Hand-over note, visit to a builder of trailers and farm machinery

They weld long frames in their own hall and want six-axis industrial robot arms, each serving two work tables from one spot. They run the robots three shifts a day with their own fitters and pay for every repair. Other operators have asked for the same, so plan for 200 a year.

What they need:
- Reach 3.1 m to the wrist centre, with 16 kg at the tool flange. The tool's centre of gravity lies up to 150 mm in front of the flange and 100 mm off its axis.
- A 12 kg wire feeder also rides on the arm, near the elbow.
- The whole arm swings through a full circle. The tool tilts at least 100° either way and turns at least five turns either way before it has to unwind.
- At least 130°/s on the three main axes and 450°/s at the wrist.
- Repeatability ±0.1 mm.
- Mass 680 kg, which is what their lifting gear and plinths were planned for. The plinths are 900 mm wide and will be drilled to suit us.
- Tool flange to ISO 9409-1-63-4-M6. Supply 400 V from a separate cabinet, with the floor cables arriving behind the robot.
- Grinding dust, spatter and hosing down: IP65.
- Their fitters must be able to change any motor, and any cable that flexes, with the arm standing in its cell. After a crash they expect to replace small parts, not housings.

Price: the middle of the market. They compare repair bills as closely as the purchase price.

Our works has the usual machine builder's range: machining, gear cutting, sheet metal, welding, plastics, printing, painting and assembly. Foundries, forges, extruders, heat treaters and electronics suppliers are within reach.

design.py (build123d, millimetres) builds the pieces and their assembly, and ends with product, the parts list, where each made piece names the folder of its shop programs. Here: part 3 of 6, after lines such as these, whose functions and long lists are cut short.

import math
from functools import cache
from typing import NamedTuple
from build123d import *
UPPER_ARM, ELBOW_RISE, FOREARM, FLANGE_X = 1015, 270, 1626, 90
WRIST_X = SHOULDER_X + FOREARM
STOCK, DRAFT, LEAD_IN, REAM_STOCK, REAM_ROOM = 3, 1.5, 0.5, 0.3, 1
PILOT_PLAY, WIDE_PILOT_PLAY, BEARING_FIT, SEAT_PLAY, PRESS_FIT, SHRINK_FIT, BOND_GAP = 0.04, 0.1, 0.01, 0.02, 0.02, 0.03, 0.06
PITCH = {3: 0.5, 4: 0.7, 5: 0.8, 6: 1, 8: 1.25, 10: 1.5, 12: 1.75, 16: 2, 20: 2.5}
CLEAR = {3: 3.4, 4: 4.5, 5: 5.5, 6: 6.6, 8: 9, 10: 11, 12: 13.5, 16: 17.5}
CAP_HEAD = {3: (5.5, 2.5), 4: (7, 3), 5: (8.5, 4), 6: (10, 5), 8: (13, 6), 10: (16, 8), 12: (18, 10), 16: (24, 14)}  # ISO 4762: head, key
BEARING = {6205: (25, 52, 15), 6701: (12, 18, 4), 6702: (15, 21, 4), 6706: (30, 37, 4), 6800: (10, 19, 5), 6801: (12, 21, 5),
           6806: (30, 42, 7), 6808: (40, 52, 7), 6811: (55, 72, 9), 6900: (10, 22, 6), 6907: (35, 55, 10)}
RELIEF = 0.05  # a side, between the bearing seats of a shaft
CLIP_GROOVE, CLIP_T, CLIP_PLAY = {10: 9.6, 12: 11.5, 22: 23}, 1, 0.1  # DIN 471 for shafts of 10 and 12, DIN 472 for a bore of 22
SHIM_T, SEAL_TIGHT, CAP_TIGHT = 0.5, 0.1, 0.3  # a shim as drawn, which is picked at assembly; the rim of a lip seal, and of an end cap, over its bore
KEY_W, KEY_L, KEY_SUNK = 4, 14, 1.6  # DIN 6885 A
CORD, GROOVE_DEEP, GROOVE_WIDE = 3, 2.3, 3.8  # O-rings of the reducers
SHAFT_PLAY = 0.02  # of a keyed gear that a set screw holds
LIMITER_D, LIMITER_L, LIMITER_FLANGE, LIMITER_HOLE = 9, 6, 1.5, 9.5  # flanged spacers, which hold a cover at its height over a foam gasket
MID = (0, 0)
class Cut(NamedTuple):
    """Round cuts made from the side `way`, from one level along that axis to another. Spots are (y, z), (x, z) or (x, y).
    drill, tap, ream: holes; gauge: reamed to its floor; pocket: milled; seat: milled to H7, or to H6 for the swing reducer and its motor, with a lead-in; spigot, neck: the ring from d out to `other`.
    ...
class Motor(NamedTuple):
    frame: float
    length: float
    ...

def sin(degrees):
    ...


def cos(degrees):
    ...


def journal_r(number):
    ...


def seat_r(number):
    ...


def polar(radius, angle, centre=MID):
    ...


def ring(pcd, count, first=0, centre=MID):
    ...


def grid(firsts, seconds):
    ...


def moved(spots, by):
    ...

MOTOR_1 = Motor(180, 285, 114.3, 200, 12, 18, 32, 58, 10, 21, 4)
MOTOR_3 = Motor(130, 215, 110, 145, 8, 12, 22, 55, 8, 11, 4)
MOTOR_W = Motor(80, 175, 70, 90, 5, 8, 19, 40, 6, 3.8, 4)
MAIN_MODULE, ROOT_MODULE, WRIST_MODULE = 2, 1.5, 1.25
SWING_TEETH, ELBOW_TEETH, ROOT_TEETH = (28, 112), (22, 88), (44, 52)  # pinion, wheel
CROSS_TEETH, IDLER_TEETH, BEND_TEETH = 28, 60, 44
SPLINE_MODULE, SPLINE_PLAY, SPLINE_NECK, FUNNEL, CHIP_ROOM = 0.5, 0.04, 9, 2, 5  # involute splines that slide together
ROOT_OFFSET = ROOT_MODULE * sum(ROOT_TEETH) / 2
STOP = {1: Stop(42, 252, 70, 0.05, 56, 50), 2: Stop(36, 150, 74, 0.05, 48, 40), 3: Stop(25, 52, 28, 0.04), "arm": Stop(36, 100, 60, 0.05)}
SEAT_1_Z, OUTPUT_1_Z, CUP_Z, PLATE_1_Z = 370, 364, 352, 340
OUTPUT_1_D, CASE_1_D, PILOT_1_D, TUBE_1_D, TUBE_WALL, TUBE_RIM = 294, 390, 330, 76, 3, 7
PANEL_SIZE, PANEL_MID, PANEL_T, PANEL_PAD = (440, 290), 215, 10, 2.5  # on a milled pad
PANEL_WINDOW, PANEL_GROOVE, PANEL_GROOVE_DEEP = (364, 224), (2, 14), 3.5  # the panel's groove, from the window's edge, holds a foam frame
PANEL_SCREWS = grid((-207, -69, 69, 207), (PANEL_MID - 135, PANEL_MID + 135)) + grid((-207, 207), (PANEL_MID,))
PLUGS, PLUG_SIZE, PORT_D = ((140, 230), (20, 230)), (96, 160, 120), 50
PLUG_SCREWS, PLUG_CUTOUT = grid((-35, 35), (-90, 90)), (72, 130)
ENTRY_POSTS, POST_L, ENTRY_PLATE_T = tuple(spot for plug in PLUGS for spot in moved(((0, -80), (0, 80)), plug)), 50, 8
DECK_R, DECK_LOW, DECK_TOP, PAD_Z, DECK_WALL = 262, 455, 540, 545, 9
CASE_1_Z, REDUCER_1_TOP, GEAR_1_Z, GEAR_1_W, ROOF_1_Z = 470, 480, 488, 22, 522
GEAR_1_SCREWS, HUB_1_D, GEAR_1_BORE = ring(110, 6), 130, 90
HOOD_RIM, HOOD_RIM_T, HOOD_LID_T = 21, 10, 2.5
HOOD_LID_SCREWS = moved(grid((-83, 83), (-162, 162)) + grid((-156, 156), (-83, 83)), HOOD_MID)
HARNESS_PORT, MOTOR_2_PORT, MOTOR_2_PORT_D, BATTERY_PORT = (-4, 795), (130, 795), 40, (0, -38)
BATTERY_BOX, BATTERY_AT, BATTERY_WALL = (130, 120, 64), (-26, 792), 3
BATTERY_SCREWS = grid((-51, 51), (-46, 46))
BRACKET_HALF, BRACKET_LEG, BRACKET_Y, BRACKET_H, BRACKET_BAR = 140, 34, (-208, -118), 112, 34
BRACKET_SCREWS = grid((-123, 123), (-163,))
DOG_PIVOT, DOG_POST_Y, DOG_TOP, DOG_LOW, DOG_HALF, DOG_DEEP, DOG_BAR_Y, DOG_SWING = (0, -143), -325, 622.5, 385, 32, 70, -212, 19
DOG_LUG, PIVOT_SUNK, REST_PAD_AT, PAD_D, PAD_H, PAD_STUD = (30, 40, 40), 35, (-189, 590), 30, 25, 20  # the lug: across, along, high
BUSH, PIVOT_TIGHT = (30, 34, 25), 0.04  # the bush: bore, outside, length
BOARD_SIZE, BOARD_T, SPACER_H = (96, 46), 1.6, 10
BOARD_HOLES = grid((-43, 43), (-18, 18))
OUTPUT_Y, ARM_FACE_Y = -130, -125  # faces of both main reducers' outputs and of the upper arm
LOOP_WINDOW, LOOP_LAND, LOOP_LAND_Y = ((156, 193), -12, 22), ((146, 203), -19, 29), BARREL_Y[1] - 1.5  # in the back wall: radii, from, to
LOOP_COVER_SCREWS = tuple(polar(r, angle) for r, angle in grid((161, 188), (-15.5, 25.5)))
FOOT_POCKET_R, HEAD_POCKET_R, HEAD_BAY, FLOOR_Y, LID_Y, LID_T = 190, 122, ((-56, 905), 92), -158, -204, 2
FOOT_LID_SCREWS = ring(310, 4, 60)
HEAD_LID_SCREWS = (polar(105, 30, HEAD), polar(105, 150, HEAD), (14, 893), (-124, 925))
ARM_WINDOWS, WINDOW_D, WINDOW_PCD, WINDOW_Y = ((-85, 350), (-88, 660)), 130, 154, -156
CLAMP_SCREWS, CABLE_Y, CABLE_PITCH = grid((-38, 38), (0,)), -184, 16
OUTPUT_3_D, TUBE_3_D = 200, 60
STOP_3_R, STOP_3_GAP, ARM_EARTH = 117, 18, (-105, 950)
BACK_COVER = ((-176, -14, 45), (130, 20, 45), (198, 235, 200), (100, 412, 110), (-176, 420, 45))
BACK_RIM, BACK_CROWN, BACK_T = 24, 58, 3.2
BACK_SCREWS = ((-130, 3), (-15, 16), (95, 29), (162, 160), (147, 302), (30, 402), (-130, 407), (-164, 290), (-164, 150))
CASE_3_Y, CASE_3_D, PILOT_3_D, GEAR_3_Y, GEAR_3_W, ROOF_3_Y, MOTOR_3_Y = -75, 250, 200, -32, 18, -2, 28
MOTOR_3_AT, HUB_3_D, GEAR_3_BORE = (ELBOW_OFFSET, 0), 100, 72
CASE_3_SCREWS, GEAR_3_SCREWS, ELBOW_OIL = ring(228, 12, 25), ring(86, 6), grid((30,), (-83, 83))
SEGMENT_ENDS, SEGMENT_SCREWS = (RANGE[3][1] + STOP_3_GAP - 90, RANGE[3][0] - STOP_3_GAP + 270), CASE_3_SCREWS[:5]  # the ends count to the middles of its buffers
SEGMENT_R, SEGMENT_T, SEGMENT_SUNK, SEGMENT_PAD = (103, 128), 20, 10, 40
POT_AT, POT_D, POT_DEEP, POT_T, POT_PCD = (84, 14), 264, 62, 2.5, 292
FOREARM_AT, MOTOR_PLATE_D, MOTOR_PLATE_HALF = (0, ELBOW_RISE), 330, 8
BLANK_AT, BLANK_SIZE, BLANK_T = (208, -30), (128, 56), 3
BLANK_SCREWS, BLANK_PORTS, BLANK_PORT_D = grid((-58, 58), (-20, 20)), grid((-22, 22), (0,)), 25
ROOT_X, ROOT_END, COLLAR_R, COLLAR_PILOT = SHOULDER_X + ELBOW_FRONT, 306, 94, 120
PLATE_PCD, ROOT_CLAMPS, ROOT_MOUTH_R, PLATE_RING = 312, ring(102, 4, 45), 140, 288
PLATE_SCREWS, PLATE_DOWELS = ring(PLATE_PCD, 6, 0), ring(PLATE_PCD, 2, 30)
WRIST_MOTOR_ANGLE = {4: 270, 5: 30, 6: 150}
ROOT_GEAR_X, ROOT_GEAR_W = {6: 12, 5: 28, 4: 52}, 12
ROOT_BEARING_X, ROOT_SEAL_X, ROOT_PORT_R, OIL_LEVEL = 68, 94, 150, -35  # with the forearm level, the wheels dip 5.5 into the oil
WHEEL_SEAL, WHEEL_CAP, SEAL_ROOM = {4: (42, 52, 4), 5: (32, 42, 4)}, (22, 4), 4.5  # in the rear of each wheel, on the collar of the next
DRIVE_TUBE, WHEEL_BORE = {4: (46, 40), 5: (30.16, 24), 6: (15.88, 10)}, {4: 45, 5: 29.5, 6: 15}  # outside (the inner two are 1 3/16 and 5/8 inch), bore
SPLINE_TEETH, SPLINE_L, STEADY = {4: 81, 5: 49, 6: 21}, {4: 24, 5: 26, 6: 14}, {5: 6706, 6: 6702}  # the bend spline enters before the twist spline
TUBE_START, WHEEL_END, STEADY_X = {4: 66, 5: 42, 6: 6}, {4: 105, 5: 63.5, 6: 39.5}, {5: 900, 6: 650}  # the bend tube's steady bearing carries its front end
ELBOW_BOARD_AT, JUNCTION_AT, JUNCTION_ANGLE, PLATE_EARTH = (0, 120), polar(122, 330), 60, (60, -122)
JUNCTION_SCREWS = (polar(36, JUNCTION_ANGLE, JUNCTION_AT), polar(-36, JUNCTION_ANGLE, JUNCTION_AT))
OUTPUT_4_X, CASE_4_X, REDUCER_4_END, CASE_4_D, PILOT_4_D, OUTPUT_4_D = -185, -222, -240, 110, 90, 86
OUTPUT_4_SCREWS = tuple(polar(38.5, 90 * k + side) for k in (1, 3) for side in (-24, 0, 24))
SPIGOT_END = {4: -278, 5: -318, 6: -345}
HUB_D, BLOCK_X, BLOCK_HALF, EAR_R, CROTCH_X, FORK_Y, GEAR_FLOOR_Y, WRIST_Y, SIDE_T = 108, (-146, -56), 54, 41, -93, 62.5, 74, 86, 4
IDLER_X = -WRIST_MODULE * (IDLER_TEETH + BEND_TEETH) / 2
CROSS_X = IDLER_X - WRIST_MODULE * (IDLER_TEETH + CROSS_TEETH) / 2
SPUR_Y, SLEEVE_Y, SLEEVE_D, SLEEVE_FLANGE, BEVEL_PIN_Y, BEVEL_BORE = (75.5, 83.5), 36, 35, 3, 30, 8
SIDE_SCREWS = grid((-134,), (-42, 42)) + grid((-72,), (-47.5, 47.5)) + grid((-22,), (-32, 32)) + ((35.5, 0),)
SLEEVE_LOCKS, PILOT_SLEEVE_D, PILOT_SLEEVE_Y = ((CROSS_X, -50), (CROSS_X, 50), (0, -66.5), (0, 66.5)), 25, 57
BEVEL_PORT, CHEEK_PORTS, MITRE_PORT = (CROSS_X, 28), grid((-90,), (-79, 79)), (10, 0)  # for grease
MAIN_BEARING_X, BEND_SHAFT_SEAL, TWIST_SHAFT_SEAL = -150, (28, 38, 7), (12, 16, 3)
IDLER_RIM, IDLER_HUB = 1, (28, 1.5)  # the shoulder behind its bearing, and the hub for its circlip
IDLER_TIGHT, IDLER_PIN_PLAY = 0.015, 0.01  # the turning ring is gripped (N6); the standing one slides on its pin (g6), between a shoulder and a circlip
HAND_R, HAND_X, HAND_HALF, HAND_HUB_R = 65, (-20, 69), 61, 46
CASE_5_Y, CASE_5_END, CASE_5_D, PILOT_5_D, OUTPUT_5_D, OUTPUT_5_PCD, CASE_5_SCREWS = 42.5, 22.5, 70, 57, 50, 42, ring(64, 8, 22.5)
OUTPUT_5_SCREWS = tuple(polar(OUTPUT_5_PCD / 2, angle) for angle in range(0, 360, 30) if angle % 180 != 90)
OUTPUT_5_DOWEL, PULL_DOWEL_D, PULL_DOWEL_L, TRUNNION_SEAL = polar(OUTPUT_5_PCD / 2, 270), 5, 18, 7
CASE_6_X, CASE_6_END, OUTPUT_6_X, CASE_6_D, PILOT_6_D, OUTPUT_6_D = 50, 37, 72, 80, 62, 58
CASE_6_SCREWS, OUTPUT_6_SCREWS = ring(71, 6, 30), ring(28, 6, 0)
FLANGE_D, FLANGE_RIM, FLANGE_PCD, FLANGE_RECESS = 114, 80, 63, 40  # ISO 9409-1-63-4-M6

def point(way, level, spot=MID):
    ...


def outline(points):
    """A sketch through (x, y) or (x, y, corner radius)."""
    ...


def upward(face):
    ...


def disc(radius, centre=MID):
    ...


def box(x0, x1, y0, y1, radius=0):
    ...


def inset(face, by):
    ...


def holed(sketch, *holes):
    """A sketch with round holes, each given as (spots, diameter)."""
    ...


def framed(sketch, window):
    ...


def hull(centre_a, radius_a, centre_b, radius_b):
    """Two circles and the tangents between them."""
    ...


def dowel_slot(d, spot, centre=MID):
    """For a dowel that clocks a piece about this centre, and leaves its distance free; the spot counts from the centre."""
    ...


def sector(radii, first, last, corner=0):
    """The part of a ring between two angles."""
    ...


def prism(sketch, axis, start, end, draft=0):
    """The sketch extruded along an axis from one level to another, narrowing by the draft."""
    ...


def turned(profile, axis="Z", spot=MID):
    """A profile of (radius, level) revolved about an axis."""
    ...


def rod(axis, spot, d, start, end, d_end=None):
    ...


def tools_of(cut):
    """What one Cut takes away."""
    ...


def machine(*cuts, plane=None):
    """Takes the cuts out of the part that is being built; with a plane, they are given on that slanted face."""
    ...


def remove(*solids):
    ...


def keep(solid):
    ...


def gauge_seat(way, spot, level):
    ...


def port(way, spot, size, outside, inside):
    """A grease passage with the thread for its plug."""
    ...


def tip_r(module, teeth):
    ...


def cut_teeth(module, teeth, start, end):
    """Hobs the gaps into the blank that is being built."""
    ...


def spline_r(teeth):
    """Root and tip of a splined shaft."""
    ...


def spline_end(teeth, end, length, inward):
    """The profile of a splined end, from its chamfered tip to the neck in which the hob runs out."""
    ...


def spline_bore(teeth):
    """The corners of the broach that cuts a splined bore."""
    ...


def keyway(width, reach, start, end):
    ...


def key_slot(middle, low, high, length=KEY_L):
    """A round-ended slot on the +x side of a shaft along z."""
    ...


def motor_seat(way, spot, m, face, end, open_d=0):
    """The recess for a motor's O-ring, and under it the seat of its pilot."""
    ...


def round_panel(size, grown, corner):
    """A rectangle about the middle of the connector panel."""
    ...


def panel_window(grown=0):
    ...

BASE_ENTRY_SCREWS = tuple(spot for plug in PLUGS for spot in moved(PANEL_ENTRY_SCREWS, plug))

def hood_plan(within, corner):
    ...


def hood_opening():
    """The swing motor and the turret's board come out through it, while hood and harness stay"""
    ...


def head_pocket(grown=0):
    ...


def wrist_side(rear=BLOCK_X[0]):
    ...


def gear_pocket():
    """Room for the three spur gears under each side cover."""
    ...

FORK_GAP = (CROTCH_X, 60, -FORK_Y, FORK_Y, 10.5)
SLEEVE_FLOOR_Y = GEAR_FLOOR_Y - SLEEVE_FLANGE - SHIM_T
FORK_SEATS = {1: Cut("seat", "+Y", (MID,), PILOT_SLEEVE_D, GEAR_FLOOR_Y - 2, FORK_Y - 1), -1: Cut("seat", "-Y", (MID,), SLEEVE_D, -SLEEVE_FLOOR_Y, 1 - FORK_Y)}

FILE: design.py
def wrist_side_cuts(side):
    way, floor = "+Y" if side > 0 else "-Y", side * GEAR_FLOOR_Y
    sleeves = ((CROSS_X, 0),) if side > 0 else ((CROSS_X, 0), MID)
    cuts = (Cut("pocket", way, sleeves, SLEEVE_D + 7, floor, side * SLEEVE_FLOOR_Y),
            Cut("seat", way, sleeves[:1], SLEEVE_D, side * SLEEVE_FLOOR_Y, side * 14),
            Cut("ream", way, ((IDLER_X, 0),), 8, floor, side * (FORK_Y - 2)),
            Cut("tap", way, SIDE_SCREWS, 4, side * WRIST_Y, side * (WRIST_Y - 10)))
    if side < 0:
        return cuts
    return (*cuts, Cut("pocket", way, (MID,), PILOT_SLEEVE_D + 4, floor, floor - 2), Cut("pocket", way, OUTPUT_5_SCREWS, 8, floor, floor - 4.5),
            Cut("drill", way, OUTPUT_5_SCREWS, CLEAR[4], floor - 4.5, FORK_Y - 1), Cut("ream", way, (OUTPUT_5_DOWEL,), PULL_DOWEL_D, floor, FORK_Y - 2))


WRIST_REAR = (Cut("spigot", "-X", (MID,), HUB_D, OUTPUT_4_X, BLOCK_X[0], 210),
              Cut("seat", "-X", (MID,), 2 * seat_r(6205), OUTPUT_4_X, MAIN_BEARING_X),
              Cut("pocket", "-X", (MID,), 49, MAIN_BEARING_X, CROTCH_X - 8),
              Cut("drill", "-X", OUTPUT_4_SCREWS, CLEAR[5], OUTPUT_4_X, OUTPUT_4_X + 33))
WRIST_FRONT = (Cut("drill", "+X", OUTPUT_4_SCREWS, 9.5, CROTCH_X, OUTPUT_4_X + 30),)
WRIST_PORTS = [(way, side, spot, inside) for way, side in (("+Z", 1), ("-Z", -1)) for spot, inside in (((BEVEL_PORT[0], side * BEVEL_PORT[1]), 14), *((spot, 26) for spot in CHEEK_PORTS))]
WRIST_JIG = (Cut("drill", "+Z", SLEEVE_LOCKS[:2], 5.5, BLOCK_HALF, 32), Cut("drill", "+Z", SLEEVE_LOCKS[2:], 5.5, EAR_R, 32), Cut("tap", "+Z", SLEEVE_LOCKS, 5, 32, 11),
             *(cut for way, side, spot, inside in WRIST_PORTS for cut in port(way, spot, 6, side * BLOCK_HALF, side * inside)), gauge_seat("+Z", (BLOCK_X[0] + 11, 0), BLOCK_HALF))


def make_wrist_body():
    with BuildPart() as part:
        add(prism(wrist_side(), "Y", -WRIST_Y, WRIST_Y))
        add(rod("X", MID, HUB_D, OUTPUT_4_X, BLOCK_X[0]))
        remove(prism(box(*FORK_GAP), "Z", -60, 60))
        remove(*(prism(gear_pocket(), "Y", side * GEAR_FLOOR_Y, side * WRIST_Y) for side in (-1, 1)))
        machine(*wrist_side_cuts(1), *wrist_side_cuts(-1), *FORK_SEATS.values(), *WRIST_REAR, *WRIST_FRONT, *WRIST_JIG)
    return part.part


TRUNNION_END = TRUNNION_SEAL + BEARING[6907][2] - HAND_HALF


@cache
def hand_casting():
    rear, front = HAND_X
    with BuildPart() as part:
        add(turned([(0, rear), (HAND_R, rear, 5), (HAND_R, front + 1), (0, front + 1)], "X"))
        keep(prism(box(-100, 100, -100, 100), "Y", -HAND_HALF, HAND_HALF))
        add(turned([(0, -HAND_HALF), (HAND_HUB_R, -HAND_HALF, 3), (HAND_HUB_R, HAND_HALF, 3), (0, HAND_HALF)], "Y"))
        remove(turned([(0, -70), (26, -70), (26, TRUNNION_END - 2), (17, TRUNNION_END - 2), (17, CASE_5_END + 1), (PILOT_5_D / 2 - 1, CASE_5_END + 1), (PILOT_5_D / 2 - 1, CASE_5_Y + 1),
                       (CASE_5_D / 2, CASE_5_Y + 1), (CASE_5_D / 2, 70), (0, 70)], "Y"))
    return part.part


HAND_FAR = (Cut("pocket", "+Y", (MID,), CASE_5_D + 2, HAND_HALF, CASE_5_Y, PILOT_5_D - 2), Cut("seat", "+Y", (MID,), PILOT_5_D, CASE_5_Y, CASE_5_END - 0.5, 34))
HAND_JIG = (Cut("tap", "+Y", CASE_5_SCREWS, 3, CASE_5_Y, CASE_5_Y - 8), *port("+Z", MITRE_PORT, 6, HAND_R, 12), *port("-Z", MITRE_PORT, 6, -HAND_R, -12), gauge_seat("+Z", (40, 0), HAND_R))
HAND_NEAR = (Cut("seat", "-Y", (MID,), 2 * seat_r(6907), -HAND_HALF, TRUNNION_END, 34), Cut("pocket", "-Y", (MID,), 44, TRUNNION_END, -22, 34))
HAND_FLOOR_X = CASE_6_X - SHIM_T
HAND_FRONT = (Cut("pocket", "+X", (MID,), 2 * HAND_R + 4, HAND_X[1] + 1, HAND_X[1]),
              Cut("pocket", "+X", (MID,), CASE_6_D + 2, HAND_X[1], HAND_FLOOR_X),
              Cut("seat", "+X", (MID,), PILOT_6_D, HAND_FLOOR_X, CASE_6_END - 1),
              Cut("pocket", "+X", (MID,), 36, CASE_6_END - 1, 0),
              Cut("tap", "+X", CASE_6_SCREWS, 4, HAND_FLOOR_X, HAND_FLOOR_X - 9.5))


def make_tilting_housing():
    with BuildPart() as part:
        add(hand_casting())
        machine(*HAND_FAR, *HAND_NEAR, *HAND_FRONT, *HAND_JIG)
    return part.part


def wheel(teeth, width, bore, screws, size):
    """The wheel on a hollow reducer's input."""
    with BuildPart() as part:
        add(turned(wheel_profile(teeth, width, bore)))
        cut_teeth(MAIN_MODULE, teeth, 0, width)
        machine(Cut("drill", "+Z", screws, CLEAR[size], width, 0))
    return part.part


def wheel_profile(teeth, width, bore):
    r, tip = bore / 2, tip_r(MAIN_MODULE, teeth)
    return [(r + LEAD_IN, 0), (tip, 0), (tip, width), (r + LEAD_IN, width), (r, width - LEAD_IN), (r, LEAD_IN)]


def make_swing_wheel():
    return wheel(SWING_TEETH[1], GEAR_1_W, GEAR_1_BORE, GEAR_1_SCREWS, 8)


def make_elbow_wheel():
    return wheel(ELBOW_TEETH[1], GEAR_3_W, GEAR_3_BORE, GEAR_3_SCREWS, 6)


class Pinion(NamedTuple):
    module: float
    teeth: int
    width: float
    hub: float
    length: float
    motor: Motor


ROOT_PINION_END = -1
PINIONS = {1: Pinion(MAIN_MODULE, SWING_TEETH[0], GEAR_1_W + 4, 46, 46, MOTOR_1), 3: Pinion(MAIN_MODULE, ELBOW_TEETH[0], GEAR_3_W + 2, 36, 48, MOTOR_3),
           **{axis: Pinion(ROOT_MODULE, ROOT_TEETH[0], ROOT_GEAR_W + 2, 34, x + ROOT_GEAR_W + 1 - ROOT_PINION_END, MOTOR_W) for axis, x in ROOT_GEAR_X.items()}}


def key_reach(motor):
    return motor.shaft / 2 + 3


def pinion_profile(p):
    r, tip = p.motor.shaft / 2, tip_r(p.module, p.teeth)
    return [(r + LEAD_IN, 0), (tip, 0), (tip, p.width), (p.hub / 2, p.width), (p.hub / 2, p.length - 1), (p.hub / 2 - 1, p.length), (r + LEAD_IN, p.length), (r, p.length - LEAD_IN), (r, LEAD_IN)]


def pinion_tap(p):
    return Cut("tap", "+Y", ((0, p.length - min(12, (p.length - p.width) / 2)),), 6, p.hub / 2, p.motor.shaft / 2 - 2)


def pinion(p):
    """Slides onto its motor's shaft; the key takes the torque, and a set screw keeps it from walking."""
    with BuildPart() as part:
        add(turned(pinion_profile(p)))
        cut_teeth(p.module, p.teeth, 0, p.width)
        remove(keyway(p.motor.key, key_reach(p.motor) + 0.2, 0, p.length))
        machine(pinion_tap(p))
    return part.part


def make_swing_pinion():
    return pinion(PINIONS[1])


def make_elbow_pinion():
    return pinion(PINIONS[3])


def make_roll_pinion():
    return pinion(PINIONS[4])


def make_bend_pinion():
    return pinion(PINIONS[5])


def make_twist_pinion():
    return pinion(PINIONS[6])

def shaft_wheel_profile(axis):
    """The wheel at the root of each drive tube; each runs in the one before it, behind a lip seal. Level 0 is the rear of the teeth."""
    r, tip, w, c = WHEEL_BORE[axis] / 2, tip_r(ROOT_MODULE, ROOT_TEETH[1]), ROOT_GEAR_W, LEAD_IN
    outside = {4: 6811, 5: 6808, 6: 6806}[axis]
    journal, end = journal_r(outside), WHEEL_END[axis] - ROOT_GEAR_X[axis]
    shoulder = (ROOT_BEARING_X if axis == 4 else ROOT_GEAR_X[axis - 1] + SEAL_ROOM) - ROOT_GEAR_X[axis]
    collar = journal + 2 if axis == 4 else WHEEL_SEAL[axis - 1][0] / 2
    hub = [(collar + 4, w), (collar + 4, w + 8), (collar, w + 8)] if axis == 5 else [(collar, w)]
    front = [(tip, 0), (tip, w), *hub, (collar, shoulder - 0.2), (collar - 0.2, shoulder), (journal, shoulder), (journal, end - c), (journal - c, end), (r + c, end), (r, end - c)]
    if axis == 6:
        low, (cap_d, cap_deep) = MOTOR_PLATE_HALF - ROOT_GEAR_X[6], WHEEL_CAP
        rear, cap = low - BEARING[6806][2], cap_d / 2
        return [(cap + c, rear), (journal - c, rear), (journal, rear + c), (journal, low), (journal + 1.5, low), (journal + 1.5, 0), *front, (r, rear + cap_deep), (cap, rear + cap_deep), (cap, rear + c)]
    inside = 6806 if axis == 5 else 6808
    seat, deep = seat_r(inside), SEAL_ROOM + BEARING[inside][2]
    return [(seat + c, 0), *front, (r, deep + 1), (seat - 2, deep + 1), (seat - 2, deep), (seat, deep), (seat, c)]


def wheel_keyway(axis):
    return WHEEL_BORE[axis] / 2 - KEY_SUNK + KEY_W + 0.1


def shaft_wheel(axis):
    with BuildPart() as part:
        add(turned(shaft_wheel_profile(axis)))
        cut_teeth(ROOT_MODULE, ROOT_TEETH[1], 0, ROOT_GEAR_W)
        remove(keyway(KEY_W, wheel_keyway(axis), -20, 70))
    return part.part


def make_roll_wheel():
    return shaft_wheel(4)


def make_bend_wheel():
    return shaft_wheel(5)


def make_twist_wheel():
    return shaft_wheel(6)


REAR_KEY_AT = 11


def tube_length(axis):
    return WRIST_X + SPIGOT_END[axis] + SPLINE_L[axis] + 1 - ROOT_X - TUBE_START[axis]


def tube_journal(axis):
    return (WHEEL_BORE[axis] - BOND_GAP) / 2


def chip_room_r(axis):
    return spline_r(SPLINE_TEETH[axis])[1] + 0.3


def tube_profile(axis):
    """The two inner tubes are ground down in front of a step, up to which their steady bearing is pressed."""
    (r, bore), journal, end, c = (d / 2 for d in DRIVE_TUBE[axis]), tube_journal(axis), tube_length(axis), LEAD_IN
    wheel, teeth_end, room = WHEEL_END[axis] - TUBE_START[axis], end - SPLINE_L[axis], chip_room_r(axis)
    outside = [(journal - c, 0), (journal, c), (journal, wheel), (r, wheel)]
    if axis in STEADY:
        steady = STEADY_X[axis] - TUBE_START[axis]
        seat, past = journal_r(STEADY[axis]), steady + BEARING[STEADY[axis]][2] + 1
        outside += [(r, steady), (seat, steady), (seat, past), (seat - RELIEF, past)]
    return [*outside, (outside[-1][0], end), (room + 0.2, end), (bore, end - FUNNEL), (bore, teeth_end), (room, teeth_end), (room, teeth_end - CHIP_ROOM), (bore, teeth_end - CHIP_ROOM), (bore, c), (bore + c, 0)]


def drive_tube(axis):
    """Keyed and bonded into its wheel, which covers the key; the splined funnel in front slides onto a shaft of the wrist."""
    end = tube_length(axis)
    with BuildPart() as part:
        add(turned(tube_profile(axis)))
        remove(key_slot(REAR_KEY_AT, tube_journal(axis) - KEY_SUNK, DRIVE_TUBE[axis][0]))
        remove(prism(outline(spline_bore(SPLINE_TEETH[axis])), "Z", end - SPLINE_L[axis] - 1, end + 1))
    return part.part


def make_roll_tube():
    return drive_tube(4)


def make_bend_tube():
    return drive_tube(5)


def make_twist_tube():
    return drive_tube(6)


# The wrist's two input shafts are measured rearward from the cross axis.
CROWN_FRONT, CROWN_END, CROWN_PIN_AT = 14, CROSS_X - MAIN_BEARING_X, 4
BEND_SHAFT_END, TWIST_SHAFT_END = CROSS_X - SPIGOT_END[5], CROSS_X - SPIGOT_END[6]
CROWN_KEY = ((CROWN_FRONT + CROWN_END) / 2 + 0.5, BEARING[6205][0] / 2 - 2)  # middle, floor
TWIST_SEAL_END, CLIP_AT = CROWN_FRONT + BEARING[6701][2] + 0.5 + TWIST_SHAFT_SEAL[2], BEND_SHAFT_END + SHIM_T


def bend_shaft_profile():
    """A lip seal runs on its collar; another sits in its bore, behind the front bearing."""
    journal, seat, deep, track, c = journal_r(6205), seat_r(6701), BEARING[6701][2], BEND_SHAFT_SEAL[0] / 2, LEAD_IN
    front, collar, end, seal = CROWN_FRONT, CROWN_END + 2 * BEARING[6205][2], BEND_SHAFT_END, TWIST_SHAFT_SEAL[1] / 2
    spline = spline_end(SPLINE_TEETH[5], end, SPLINE_L[5], -1)[::-1]
    neck = spline[0][1]
    return [(seat, front), (journal - c, front), (journal, front + c), (journal, collar), (track, collar), (track, neck - 2), (spline_r(SPLINE_TEETH[5])[1], neck), *spline,
            (seat, end), (seat, end - deep), (7.5, end - deep), (7.5, TWIST_SEAL_END), (seal, TWIST_SEAL_END), (seal, front + deep), (seat, front + deep)]


def make_bend_shaft():
    with BuildPart() as part:
        add(turned(bend_shaft_profile()))
        cut_teeth(SPLINE_MODULE, SPLINE_TEETH[5], BEND_SHAFT_END - SPLINE_L[5], BEND_SHAFT_END)
        remove(key_slot(*CROWN_KEY, 20))
    return part.part


BEVEL_SEAT_R = (BEVEL_BORE + PRESS_FIT) / 2


def relieved(r, start, end):
    """The stretch between two bearing seats, over which a ring slides freely."""
    return [(r, start), (r - RELIEF, start), (r - RELIEF, end), (r, end)]


def clip_groove(r, d, level):
    """In a shaft or a bore of that diameter, from a level upward."""
    return [(r, level), (CLIP_GROOVE[d] / 2, level), (CLIP_GROOVE[d] / 2, level + CLIP_T + CLIP_PLAY), (r, level + CLIP_T + CLIP_PLAY)]


def twist_shaft_profile():
    """The shim behind its crown sets the mesh; the shim under its circlip takes up the end float."""
    r, wide, shoulder, end, c = journal_r(6701), BEARING[6701][2], CROWN_FRONT - SHIM_T, TWIST_SHAFT_END, LEAD_IN
    spline = spline_end(SPLINE_TEETH[6], end, SPLINE_L[6], -1)[::-1]
    return [(0, 0), (BEVEL_SEAT_R - c, 0), (BEVEL_SEAT_R, c), (BEVEL_SEAT_R, shoulder), (r - 0.2, shoulder), (r, shoulder + 0.2), *relieved(r, TWIST_SEAL_END + 1.5, BEND_SHAFT_END - wide - 1),
            *clip_groove(r, 12, CLIP_AT), (r, spline[0][1]), *spline, (0, end)]


def pin_cut(level):
    return Cut("ream", "+X", ((0, level),), 3, 12, -12)


def pin_hole(level):
    return tools_of(pin_cut(level))[0]


def make_twist_shaft():
    with BuildPart() as part:
        add(turned(twist_shaft_profile()))
        cut_teeth(SPLINE_MODULE, SPLINE_TEETH[6], TWIST_SHAFT_END - SPLINE_L[6], TWIST_SHAFT_END)
        remove(pin_hole(CROWN_PIN_AT))
    return part.part


# The wrist's cross shafts are measured outward from the middle of the wrist.
BEVEL_SHAFT_END, QUILL_TEETH, QUILL_END, QUILL_L, QUILL_BEARING_Y = 22, 17, 36.5, 12, PILOT_SLEEVE_Y + 1


def cross_shaft_profile(teeth):
    r, tip, (low, high), c = journal_r(6801), tip_r(WRIST_MODULE, teeth), SPUR_Y, LEAD_IN
    return [(0, BEVEL_SHAFT_END), (BEVEL_SEAT_R - c, BEVEL_SHAFT_END), (BEVEL_SEAT_R, BEVEL_SHAFT_END + c), (BEVEL_SEAT_R, SLEEVE_Y), (r - c, SLEEVE_Y), (r, SLEEVE_Y + c),
            *relieved(r, SLEEVE_Y + 6, GEAR_FLOOR_Y - 6), (r, GEAR_FLOOR_Y), (r + 1.25, GEAR_FLOOR_Y), (r + 1.25, low), (tip, low), (tip, high), (0, high)]


def cross_shaft(teeth):
    with BuildPart() as part:
        add(turned(cross_shaft_profile(teeth)))
        cut_teeth(WRIST_MODULE, teeth, *SPUR_Y)
        remove(pin_hole(BEVEL_PIN_Y))
    return part.part


def make_cross_shaft():
    return cross_shaft(CROSS_TEETH)


def make_twist_gear():
    return cross_shaft(BEND_TEETH)


def bend_gear_profile():
    small, r, tip, (low, high), c = journal_r(6800), journal_r(6801), tip_r(WRIST_MODULE, BEND_TEETH), SPUR_Y, 0.3
    spline, shoulder = spline_end(QUILL_TEETH, QUILL_END, QUILL_L, 1), QUILL_BEARING_Y + BEARING[6800][2]
    return [(0, QUILL_END), *spline, (spline_r(QUILL_TEETH)[1], spline[-1][1]), (small, spline[-1][1] + c), (small, shoulder), (r - c, shoulder), (r, shoulder + c),
            (r, GEAR_FLOOR_Y), (r + 1.25, GEAR_FLOOR_Y), (r + 1.25, low), (tip, low), (tip, high), (0, high)]


def make_bend_gear():
    """Runs on two bearings of its own; its splined quill only turns the reducer's input."""
    with BuildPart() as part:
        add(turned(bend_gear_profile()))
        cut_teeth(WRIST_MODULE, BEND_TEETH, *SPUR_Y)
        cut_teeth(SPLINE_MODULE, QUILL_TEETH, QUILL_END, QUILL_END + QUILL_L)
    return part.part


IDLER_SEAT_R, IDLER_CLIP_AT = (BEARING[6900][1] - IDLER_TIGHT) / 2, IDLER_RIM + BEARING[6900][2]


def idler_profile():
    """Its bearing is pressed down to a shoulder, and shut in by a circlip."""
    r, tip, width, hub = IDLER_SEAT_R, tip_r(WRIST_MODULE, IDLER_TEETH), SPUR_Y[1] - SPUR_Y[0], IDLER_HUB[0] / 2
    high = width + IDLER_HUB[1]
    return [(r - 1.2, 0), (tip, 0), (tip, width), (hub, width), (hub, high), (r + 0.3, high), (r, high - 0.3), *clip_groove(r, 22, IDLER_CLIP_AT)[::-1], (r, IDLER_RIM), (r - 1.2, IDLER_RIM)]


def make_idler():
    with BuildPart() as part:
        add(turned(idler_profile()))
        cut_teeth(WRIST_MODULE, IDLER_TEETH, 0, SPUR_Y[1] - SPUR_Y[0])
    return part.part


def idler_pin_profile():
    stub, r, c, low, end = (8 + SHRINK_FIT) / 2, (BEARING[6900][0] - IDLER_PIN_PLAY) / 2, LEAD_IN, SPUR_Y[0] + IDLER_RIM, WRIST_Y - 0.5
    return [(0, FORK_Y + 1), (stub - c, FORK_Y + 1), (stub, FORK_Y + 1 + c), (stub, GEAR_FLOOR_Y), (6.5, GEAR_FLOOR_Y), (6.5, low), (r, low), *clip_groove(r, 10, SPUR_Y[0] + IDLER_CLIP_AT),
            (r, end - c), (r - c, end), (0, end)]


def make_idler_pin():
    with BuildPart() as part:
        add(turned(idler_pin_profile()))
    return part.part


def sleeve_profile():
    r, seat, deep, low, high, c = (SLEEVE_D - SEAT_PLAY) / 2, 2 * seat_r(6801), BEARING[6801][2], SLEEVE_Y, GEAR_FLOOR_Y, LEAD_IN
    return [(seat / 2, low), (r - c, low), (r, low + c), (r, high - SLEEVE_FLANGE), (r + 3, high - SLEEVE_FLANGE), (r + 3, high), (seat / 2, high), (seat / 2, high - deep), (9, high - deep), (9, low + deep), (seat / 2, low + deep)]


def make_bearing_sleeve():
    """Carries a cross shaft on two bearings, and a shim under its flange sets the bevel gear; one of the three is also the trunnion of the tilting housing."""
    with BuildPart() as part:
        add(turned(sleeve_profile()))
    return part.part


def pilot_sleeve_profile():
    r, wide, small, low, high, c = (PILOT_SLEEVE_D - SEAT_PLAY) / 2, seat_r(6801), seat_r(6800), PILOT_SLEEVE_Y, GEAR_FLOOR_Y, LEAD_IN
    step = high - BEARING[6801][2]
    return [(small - 1, low), (r - c, low), (r, low + c), (r, high - 2), (r + 1.5, high - 2), (r + 1.5, high), (wide + 0.3, high), (wide, high - 0.3), (wide, step), (small + 0.3, step), (small, step - 0.3),
            (small, QUILL_BEARING_Y), (small - 1, QUILL_BEARING_Y)]


def make_pilot_sleeve():
    """Centres the bend reducer's output in the fork, and carries the bend gear."""
    with BuildPart() as part:
        add(turned(pilot_sleeve_profile()))
    return part.part


FLANGE_LOW, FLANGE_STEP = HAND_X[1] + 1, FLANGE_X - 6
FLANGE_DOWEL = polar(23, 90)
FLANGE_FRONT = (Cut("drill", "+Z", OUTPUT_6_SCREWS, 9.5, FLANGE_STEP, FLANGE_STEP - 5.5), Cut("drill", "+Z", OUTPUT_6_SCREWS, CLEAR[5], FLANGE_STEP - 5.5, OUTPUT_6_X - 1),
                Cut("tap", "+Z", ring(FLANGE_PCD, 4, 135), 6, FLANGE_X, FLANGE_X - 10), Cut("ream", "+Z", (polar(FLANGE_PCD / 2, 90),), 6, FLANGE_X, FLANGE_X - 7))
FLANGE_REAR = (Cut("ream", "-Z", (FLANGE_DOWEL,), 5, OUTPUT_6_X, OUTPUT_6_X + 6),)
FLANGE_GAUGE = gauge_seat("+Y", (0, (FLANGE_LOW + FLANGE_STEP) / 2), FLANGE_D / 2)


def flange_profile():
    r, rim, recess, pilot, c = FLANGE_D / 2, FLANGE_RIM / 2, FLANGE_RECESS / 2, OUTPUT_6_D / 2, LEAD_IN
    return [(0, OUTPUT_6_X), (pilot, OUTPUT_6_X), (pilot, FLANGE_LOW + c), (pilot + c, FLANGE_LOW), (r - 1, FLANGE_LOW), (r, FLANGE_LOW + 1), (r, FLANGE_STEP - 1), (r - 1, FLANGE_STEP), (rim, FLANGE_STEP),
            (rim, FLANGE_X - c), (rim - c, FLANGE_X), (recess + c, FLANGE_X), (recess, FLANGE_X - c), (recess, FLANGE_STEP), (0, FLANGE_STEP)]


def make_tool_flange():
    with BuildPart() as part:
        add(turned(flange_profile()))
        machine(*FLANGE_FRONT, *FLANGE_REAR, FLANGE_GAUGE)
    return part.part


GUARD_LENGTH = {TUBE_1_D: PAD_Z - 4 - (OUTPUT_1_Z - 5), TUBE_3_D: MOTOR_3_Y - 4 - (OUTPUT_Y - 5)}


def guard_rim(d):
    return d / 2 + TUBE_RIM + SHRINK_FIT


def guard_profile(d):
    r, rim, length = d / 2, guard_rim(d), GUARD_LENGTH[d]
    return [(r - TUBE_WALL + 1, 0), (rim, 0), (rim, 4.9), (r, 4.9), (r, length - 1), (r - 1, length), (r - TUBE_WALL + 1, length), (r - TUBE_WALL, length - 1), (r - TUBE_WALL, 1)]


def cable_guard(d):
    """Keeps the harness off the turning input of a hollow reducer; its rim is pressed in, under an O-ring in the output."""
    with BuildPart() as part:
        add(turned(guard_profile(d)))
    return part.part


def make_swing_guard():
    return cable_guard(TUBE_1_D)


def make_elbow_guard():
    return cable_guard(TUBE_3_D)


def stop_pin_profile(axis):
    r, length = (STOP[axis].d + STOP[axis].tight) / 2, STOP[axis].length
    return [(0, 0), (r - 1, 0), (r, 2), (r, length - 2), (r - 1, length), (0, length)]


def stop_pin(axis):
    with BuildPart() as part:
        add(turned(stop_pin_profile(axis)))
    return part.part


def make_swing_stop_pin():
    return stop_pin(1)


def make_shoulder_stop_pin():
    return stop_pin(2)


def make_arm_stop_pin():
    return stop_pin("arm")


def make_elbow_stop_pin():
    return stop_pin(3)


# ---------------------------------------------------------------- plates, brackets and covers
WRIST_MOTOR_AT = {axis: polar(ROOT_OFFSET, angle) for axis, angle in WRIST_MOTOR_ANGLE.items()}
WRIST_MOTOR_SCREWS = tuple(spot for axis, angle in WRIST_MOTOR_ANGLE.items() for spot in ring(MOTOR_W.pcd, 4, angle + 45, WRIST_MOTOR_AT[axis]))
ELBOW_BOARD_HOLES = moved(BOARD_HOLES, ELBOW_BOARD_AT)
SHIM_X = MOTOR_PLATE_HALF - BEARING[6806][2] - SHIM_T
PLATE_FRONT = (Cut("seat", "+X", (MID,), 2 * seat_r(6806), MOTOR_PLATE_HALF, SHIM_X), Cut("pocket", "+X", (MID,), 36, SHIM_X, -1),
               Cut("groove", "+X", (MID,), PLATE_RING, MOTOR_PLATE_HALF, MOTOR_PLATE_HALF - GROOVE_DEEP, PLATE_RING + 2 * GROOVE_WIDE),
               Cut("ream", "+X", PLATE_DOWELS[:1], 6, MOTOR_PLATE_HALF, -MOTOR_PLATE_HALF))
PLATE_SLOT, PLATE_SLOT_X = dowel_slot(6, PLATE_DOWELS[1]), MOTOR_PLATE_HALF - 10
PLATE_REAR = (*(cut for spot in WRIST_MOTOR_AT.values() for cut in motor_seat("-X", spot, MOTOR_W, -MOTOR_PLATE_HALF, MOTOR_PLATE_HALF + 0.5)),
              Cut("drill", "-X", PLATE_SCREWS, CLEAR[6], -MOTOR_PLATE_HALF, MOTOR_PLATE_HALF),
              Cut("tap", "-X", WRIST_MOTOR_SCREWS + JUNCTION_SCREWS, 5, -MOTOR_PLATE_HALF, 2),
              Cut("tap", "-X", (PLATE_EARTH,), 6, -MOTOR_PLATE_HALF, 2),
              Cut("tap", "-X", ELBOW_BOARD_HOLES, 3, -MOTOR_PLATE_HALF, 0))


def make_motor_plate():
    """Carries the three wrist motors; it is dowelled to the forearm root, and centres it in the elbow housing"""
    with BuildPart() as part:
        add(rod("X", MID, pilot(MOTOR_PLATE_D), -MOTOR_PLATE_HALF, MOTOR_PLATE_HALF))
        machine(*PLATE_FRONT, *PLATE_REAR)
        remove(prism(PLATE_SLOT, "X", MOTOR_PLATE_HALF, PLATE_SLOT_X))
    return part.part


BRACKET_INNER = BRACKET_HALF - BRACKET_LEG
BRACKET_FACE = ((-BRACKET_HALF, 0), (-BRACKET_INNER, 0), (-BRACKET_INNER, BRACKET_H - BRACKET_BAR, 12), (BRACKET_INNER, BRACKET_H - BRACKET_BAR, 12), (BRACKET_INNER, 0), (BRACKET_HALF, 0),
                (BRACKET_HALF, BRACKET_H, 14), (-BRACKET_HALF, BRACKET_H, 14))
BRACKET_TOP = (Cut("pocket", "+Z", BRACKET_SCREWS, 26, BRACKET_H, BRACKET_H - BRACKET_BAR), Cut("drill", "+Z", BRACKET_SCREWS, CLEAR[16], BRACKET_H - BRACKET_BAR, -1))
BRACKET_PIVOT = Cut("seat", "-Z", (DOG_PIVOT,), BUSH[0], BRACKET_H - BRACKET_BAR, BRACKET_H - 13)  # blind, so that the pin is shut in
BRACKET_ENDS = tuple(Cut("tap", way, moved((REST_PAD_AT,), (0, -PAD_Z)), 8, side * BRACKET_HALF, side * (BRACKET_INNER - 3)) for way, side in (("+X", 1), ("-X", -1)))


def make_stop_bracket():
    with BuildPart() as part:
        add(prism(outline(BRACKET_FACE), "Y", *BRACKET_Y))
        machine(*BRACKET_TOP, BRACKET_PIVOT, *BRACKET_ENDS)
    return part.part


def flat(sketch, thickness, *cuts):
    with BuildPart() as part:
        extrude(sketch, thickness, dir=(0, 0, 1))
        machine(*cuts)
    return part.part


GASKET_T, WRIST_GASKET_T, THIN_FOAM, THICK_FOAM, WINDOW_T = 2, 0.5, 4, 5, 3
PANEL_HOLES = (Cut("drill", "+Z", PANEL_SCREWS, CLEAR[6], PANEL_T, -3), Cut("tap", "+Z", tuple(spot for plug in PLUGS for spot in moved(PLUG_SCREWS, plug)) + ENTRY_POSTS, 6, PANEL_T, -2))


def stop_segment_sketch():
    """Its ends are cut back square to the buffers."""
    seats = [Rot(0, 0, angle) * box(0, 2 * STOP_3_R, -SEGMENT_PAD / 2, SEGMENT_PAD / 2) for angle in SEGMENT_ENDS]
    return upward(sector(SEGMENT_R, *SEGMENT_ENDS).cut(*seats).face())


SEGMENT_HOLES = (Cut("drill", "+Z", SEGMENT_SCREWS, 17, SEGMENT_T, SEGMENT_T - SEGMENT_SUNK), Cut("drill", "+Z", SEGMENT_SCREWS, CLEAR[10], SEGMENT_T - SEGMENT_SUNK, -0.5))


def make_stop_segment():
    """Lies under five case screws of the elbow reducer; the arm's stop pin meets the buffers on its ends"""
    return flat(stop_segment_sketch(), SEGMENT_T, *SEGMENT_HOLES)


SEGMENT_W = SEGMENT_R[1] - SEGMENT_R[0]


def make_elbow_buffer():
    """A block that bears the drive's peak torque, and is crushed lengthwise in a crash"""
    return flat(box(-SEGMENT_W / 2, SEGMENT_W / 2, -SEGMENT_PAD / 2, SEGMENT_PAD / 2), SEGMENT_T)


def panel_sketch():
    """A connector's wired insert passes through its cut-out."""
    w, h = PLUG_CUTOUT
    return upward(round_panel(PANEL_SIZE, 0, 8).cut(*(box(x - w / 2, x + w / 2, y - h / 2, y + h / 2, 4) for x, y in PLUGS)).faces()[0])


def make_connector_panel():
    with BuildPart() as part:
        extrude(panel_sketch(), PANEL_T, dir=(0, 0, 1))
        extrude(framed(*(panel_window(edge) for edge in PANEL_GROOVE[::-1])), PANEL_GROOVE_DEEP, dir=(0, 0, 1), mode=Mode.SUBTRACT)
        machine(*PANEL_HOLES)
    return part.part


def panel_gasket_sketch():
    return framed(panel_window(PANEL_GROOVE[1] - 1), panel_window(PANEL_GROOVE[0] + 1))


def make_panel_gasket():
    """The panel seats on the milled pad, and squeezes this frame by 30 % into its groove"""
    return flat(panel_gasket_sketch(), THICK_FOAM)


ENTRY_PLATE_HOLES = (Cut("drill", "+Z", ENTRY_POSTS, CLEAR[6], ENTRY_PLATE_T, -3), Cut("tap", "+Z", BASE_ENTRY_SCREWS, 6, ENTRY_PLATE_T, -2))


def entry_plate_sketch():
    (right, y), (left, _) = PLUGS
    slots = [hull((x, y), PORT_D / 2, (x + side * PORT_D, y), PORT_D / 2) for x, side in ((left, -1), (right, 1))]
    return upward(box(left - 16, right + 16, y - 90, y + 90, 8).cut(*slots).faces()[0])


def make_entry_plate():
    """Stands on posts behind the panel, and comes out with it; the harness is laid into its slots from the side"""
    return flat(entry_plate_sketch(), ENTRY_PLATE_T, *ENTRY_PLATE_HOLES)


def loop_cover_sketch():
    return holed(inset(sector(*LOOP_LAND, 11), 1), (LOOP_COVER_SCREWS, CLEAR[6]))


def make_loop_cover():
    """Over the window through which the loop is inspected, and a new cable is drawn along its lane"""
    return flat(loop_cover_sketch(), WINDOW_T)


def battery_gasket_sketch():
    w, h, _ = BATTERY_BOX
    return holed(box(-w / 2, w / 2, -h / 2, h / 2, 10), (BATTERY_SCREWS, CLEAR[5]), ((BATTERY_PORT,), 14))


def make_battery_gasket():
    """Seals the box, and presses the battery against its ribs"""
    return flat(battery_gasket_sketch(), GASKET_T)


def hood_lid_sketch():
    return holed(hood_plan(10, 12), (HOOD_LID_SCREWS, LIMITER_HOLE))


def make_hood_lid():
    return flat(hood_lid_sketch(), HOOD_LID_T)


def hood_gasket_sketch():
    return framed(holed(hood_plan(10, 12), (HOOD_LID_SCREWS, LIMITER_D)), hood_opening())


def make_hood_gasket():
    return flat(hood_gasket_sketch(), THICK_FOAM)


def foot_lid_outline(grown=0):
    return disc(FOOT_POCKET_R - 7 + grown)


def foot_lid_sketch():
    return holed(foot_lid_outline(), (FOOT_LID_SCREWS, CLEAR[6]))


def make_foot_lid():
    return flat(foot_lid_sketch(), LID_T)


def head_lid_outline(grown=0):
    return head_pocket(grown - 5).moved(Pos(0, -UPPER_ARM))


def head_lid_sketch():
    return holed(head_lid_outline(), (moved(HEAD_LID_SCREWS, (0, -UPPER_ARM)), CLEAR[6]))


def make_head_lid():
    return flat(head_lid_sketch(), LID_T)


def window_cover_sketch():
    return holed(disc(WINDOW_PCD / 2 + 10), (ring(WINDOW_PCD, 4, 45) + CLAMP_SCREWS, CLEAR[6]))


def make_window_cover():
    """On the arm's inner side"""
    return flat(window_cover_sketch(), WINDOW_T)


def blanking_plate_sketch():
    return holed(box(-BLANK_SIZE[0] / 2, BLANK_SIZE[0] / 2, -BLANK_SIZE[1] / 2, BLANK_SIZE[1] / 2, 4), (BLANK_SCREWS, CLEAR[4]))


def make_blanking_plate():
    return flat(blanking_plate_sketch(), BLANK_T)


def blanking_gasket_sketch():
    return holed(blanking_plate_sketch(), (BLANK_PORTS, BLANK_PORT_D))


def make_blanking_gasket():
    return flat(blanking_gasket_sketch(), GASKET_T)


def wrist_cover_sketch():
    return holed(wrist_side(), (SIDE_SCREWS, CLEAR[4]))


def make_wrist_cover():
    return flat(wrist_cover_sketch(), SIDE_T)


def wrist_gasket_sketch():
    return framed(wrist_cover_sketch(), gear_pocket())


def make_wrist_gasket():
    return flat(wrist_gasket_sketch(), WRIST_GASKET_T)


def twist_shim_sketch():
    return holed(disc(CASE_6_D / 2), ((MID,), PILOT_6_D + 0.5), (CASE_6_SCREWS, CLEAR[4]))


def make_twist_shim():
    """Under the twist reducer, where it sets the mitre gear; it is cut in thicknesses from 0.2 to 0.8"""
    return flat(twist_shim_sketch(), SHIM_T)


def back_dome(lift):
    """The crown of the rear cover, which thins as it is drawn, and its flange."""
    thinned = 0.94 * lift
    rim, middle = inset(outline(BACK_COVER), BACK_RIM + 2 - 0.4 * thinned), Vector(-5, 225)
    with BuildPart() as part:
        loft([rim.scale(size, about=middle).moved(Pos(0, 0, thinned + BACK_CROWN * rise)) for size, rise in ((1, 0), (0.84, 0.42), (0.62, 0.78), (0.36, 1))])
        extrude(outline(BACK_COVER).moved(Pos(0, 0, lift)), 20, dir=(0, 0, -1))
    return part.part


BACK_HOLES = (Cut("drill", "+Z", BACK_SCREWS, LIMITER_HOLE, BACK_T, -1),)


def make_rear_cover():
    with BuildPart() as part:
        add(back_dome(BACK_T))
        remove(back_dome(0))
        machine(*BACK_HOLES)
    return part.part


def rear_gasket_sketch():
    return framed(holed(outline(BACK_COVER), (BACK_SCREWS, LIMITER_D)), inset(outline(BACK_COVER), BACK_RIM))


def make_rear_gasket():
    return flat(rear_gasket_sketch(), THIN_FOAM)


POT_BEND, POT_RIM_BEND, POT_RIM_R = 30, 5, POT_PCD / 2 + 10
POT_HOLES = (Cut("drill", "-Z", ring(POT_PCD, 6), LIMITER_HOLE, POT_DEEP - POT_T, POT_DEEP + 1),)


def pot_profile():
    r, t = POT_D / 2 - 4, POT_T
    return [(0, 0), (r - 12, 0, POT_BEND), (r, POT_DEEP, POT_RIM_BEND + t), (POT_RIM_R, POT_DEEP), (POT_RIM_R, POT_DEEP - t),
            (r + 0.82 * t, POT_DEEP - t, POT_RIM_BEND), (r - 12 + 0.82 * t, -t, POT_BEND + t), (0, -t)]


def make_motor_pot():
    """Over the elbow motor's tail, on the far side"""
    with BuildPart() as part:
        add(turned(pot_profile()))
        machine(*POT_HOLES)
    return part.part


def pot_gasket_sketch():
    return holed(disc(POT_RIM_R), (ring(POT_PCD, 6), LIMITER_D), ((MID,), POT_D + 6))


def make_pot_gasket():
    return flat(pot_gasket_sketch(), THICK_FOAM)


BATTERY_SIZE = (70, 50, 22)


def battery_box_body():
    w, h, deep = BATTERY_BOX
    with BuildPart() as part:
        add(prism(box(-w / 2, w / 2, -h / 2, h / 2, 10), "Z", 0, deep, 1))
        fillet(part.edges().group_by(Axis.Z)[-1], 5)
        remove(*(turned([(0, 0), (CLEAR[5] / 2, 0), (CLEAR[5] / 2, BATTERY_WALL), (4.75, BATTERY_WALL), (5.5, deep), (0, deep)], "Z", spot) for spot in BATTERY_SCREWS))
    return part.part

def battery_box_room():
    """Eight ribs hold the battery against the hood."""
    (w, h, deep), wall, (cell_w, cell_h, cell_t) = BATTERY_BOX, BATTERY_WALL, BATTERY_SIZE
    with BuildPart() as part:
        add(prism(box(wall - w / 2, w / 2 - wall, wall - h / 2, h / 2 - wall, 7), "Z", 0, deep - wall, 1))
        fillet(part.edges().group_by(Axis.Z)[-1], 2)
        remove(*(rod("Z", spot, 14, 0, deep, 16) for spot in BATTERY_SCREWS))
        for axis, half, across, places in (("Y", cell_w / 2 + 0.3, w / 2, (-12, 12)), ("X", cell_h / 2 + 0.3, h / 2, (-20, 20))):
            for side, at in grid((-1, 1), places):
                rib = outline([(side * u, z) for u, z in ((half + 0.4, 6), (across, 6), (across, deep), (half - 7, deep), (half - 6, cell_t + 0.3), (half, cell_t + 0.3))])
                blade = (-w, w, at - 0.6, at + 0.6) if axis == "Y" else (at - 0.6, at + 0.6, -h, h)
                remove(prism(rib, axis, at - 3, at + 3) & prism(box(*blade), "Z", 5, deep, -0.6))
    return part.part


def make_battery_box():
    """Holds the cells that keep the encoders' turn counts."""
    with BuildPart() as part:
        add(battery_box_body())
        remove(battery_box_room())
    return part.part


BOARD_PLUGS = {"trunk in": (-22, -12), "trunk out": (4, -12), "battery": (26, -12), **{k: (-28.5 + 19 * k, 12) for k in range(4)}}


def make_encoder_board():
    """Feeds four encoders with 5 V and backup, each behind its own fuse, and passes each one's data pair and screen to the trunk"""
    w, h = BOARD_SIZE
    return flat(holed(box(-w / 2, w / 2, -h / 2, h / 2), (BOARD_HOLES, 3.2)), BOARD_T)


# ---------------------------------------------------------------- bought: servo motors (z from the flange to the tail)
def motor_section(m, less=0):
    """A square, notched at its corners for the screws."""
    half, notch = m.frame / 2 - less, m.pcd / 2 * cos(45) - CAP_HEAD[m.screw][0] / 2 - 1 - less
    quarter = ((half, notch), (notch, notch), (notch, half))
    return outline([(x * cos(turn) - y * sin(turn), x * sin(turn) + y * cos(turn), 3) for turn in range(0, 360, 90) for x, y in quarter])


def motor_levels(m):
    """Where the stator, the brake and the encoder end."""
    return round(0.66 * m.length), round(0.85 * m.length), m.length


def motor_socket(m, side):
    """Where the power (1) and encoder (-1) cables plug in."""
    if m is MOTOR_W:
        return Vector(0, 17 * side, m.length + 12)
    return Vector(m.frame / 2 + 18, 18 * side, motor_levels(m)[0] - 10)


def make_motor_stator(m):
    end, half = motor_levels(m)[0], m.frame / 2
    with BuildPart() as part:
        extrude(box(-half, half, -half, half, m.frame / 12), m.flange)
        extrude(motor_section(m), end)
        add(rod("Z", MID, m.pilot - SEAT_PLAY if m is MOTOR_1 else pilot(m.pilot), -m.pilot_length, 0))
        remove(rod("Z", MID, 0.54 * m.frame, m.flange + 6, end - 8), rod("Z", MID, m.shaft + 0.1, -m.pilot_length, end))
        machine(Cut("drill", "+Z", ring(m.pcd, 4, 45), CLEAR[m.screw], m.flange, 0))
    return part.part


def make_motor_brake(m):
    low, high, _ = motor_levels(m)
    with BuildPart() as part:
        add(prism(motor_section(m, 1), "Z", low, high))
        if m is not MOTOR_W:
            add(prism(box(m.frame / 2 - 2, m.frame / 2 + 34, -34, 34, 4), "Z", low + 4, high - 2))
            add([rod("Z", tuple(motor_socket(m, side))[:2], 24, motor_socket(m, side).Z, low + 4) for side in (-1, 1)])
        remove(rod("Z", MID, 0.6 * m.frame + 2, low + 7.7, low + 14.3), rod("Z", MID, m.shaft + 0.1, low, high))
    return part.part


def make_motor_encoder(m):
    _, low, high = motor_levels(m)
    with BuildPart() as part:
        add(prism(motor_section(m, 2), "Z", low, high))
        chamfer(part.edges().group_by(Axis.Z)[-1], 2)
        if m is MOTOR_W:
            add([rod("Z", tuple(motor_socket(m, side))[:2], 20, high, motor_socket(m, side).Z) for side in (-1, 1)])
        remove(rod("Z", MID, 0.4 * m.frame + 4, low + 5, high - 8), rod("Z", MID, m.shaft + 0.1, low, low + 5))
    return part.part


def make_motor_rotor(m):
    """Shaft with its key, magnets, brake disc and code disc."""
    stator, brake, _ = motor_levels(m)
    r, core, disc_r, code = (m.shaft - SHAFT_PLAY) / 2, 0.27 * m.frame - 0.8, 0.3 * m.frame, 0.2 * m.frame
    with BuildPart() as part:
        add(turned([(0, -m.reach), (r - 1, -m.reach), (r, 1 - m.reach), (r, m.flange + 12), (core, m.flange + 12), (core, stator - 14), (r, stator - 14), (r, stator + 8), (disc_r, stator + 8),
                    (disc_r, stator + 14), (r, stator + 14), (r, brake + 8), (code, brake + 8), (code, brake + 10), (0, brake + 10)]))
        add(keyway(m.key - 0.02, key_reach(m), 4 - m.reach, -10))
    return part.part


# ---------------------------------------------------------------- bought: reducers (z from the case's seat toward the output, but away from it in the swing reducer)
def tapped(*cuts):
    """The threads of a bought piece, from its tapped holes."""
    return [{"male": False, "d": c.d, "pitch": PITCH[c.d], "from": tuple(point(c.way, c.start, spot)), "to": tuple(point(c.way, c.end, spot))} for c in cuts if c.kind == "tap" for spot in c.spots]


def steps(inner, outer):
    """A stepped ring: each side is (diameter, from, to), ..."""
    return [(d / 2, z) for d, *levels in outer for z in levels] + [(d / 2, z) for d, *levels in inner for z in levels][::-1]


def pilot(d):
    return d - (WIDE_PILOT_PLAY if d >= 180 else PILOT_PLAY)
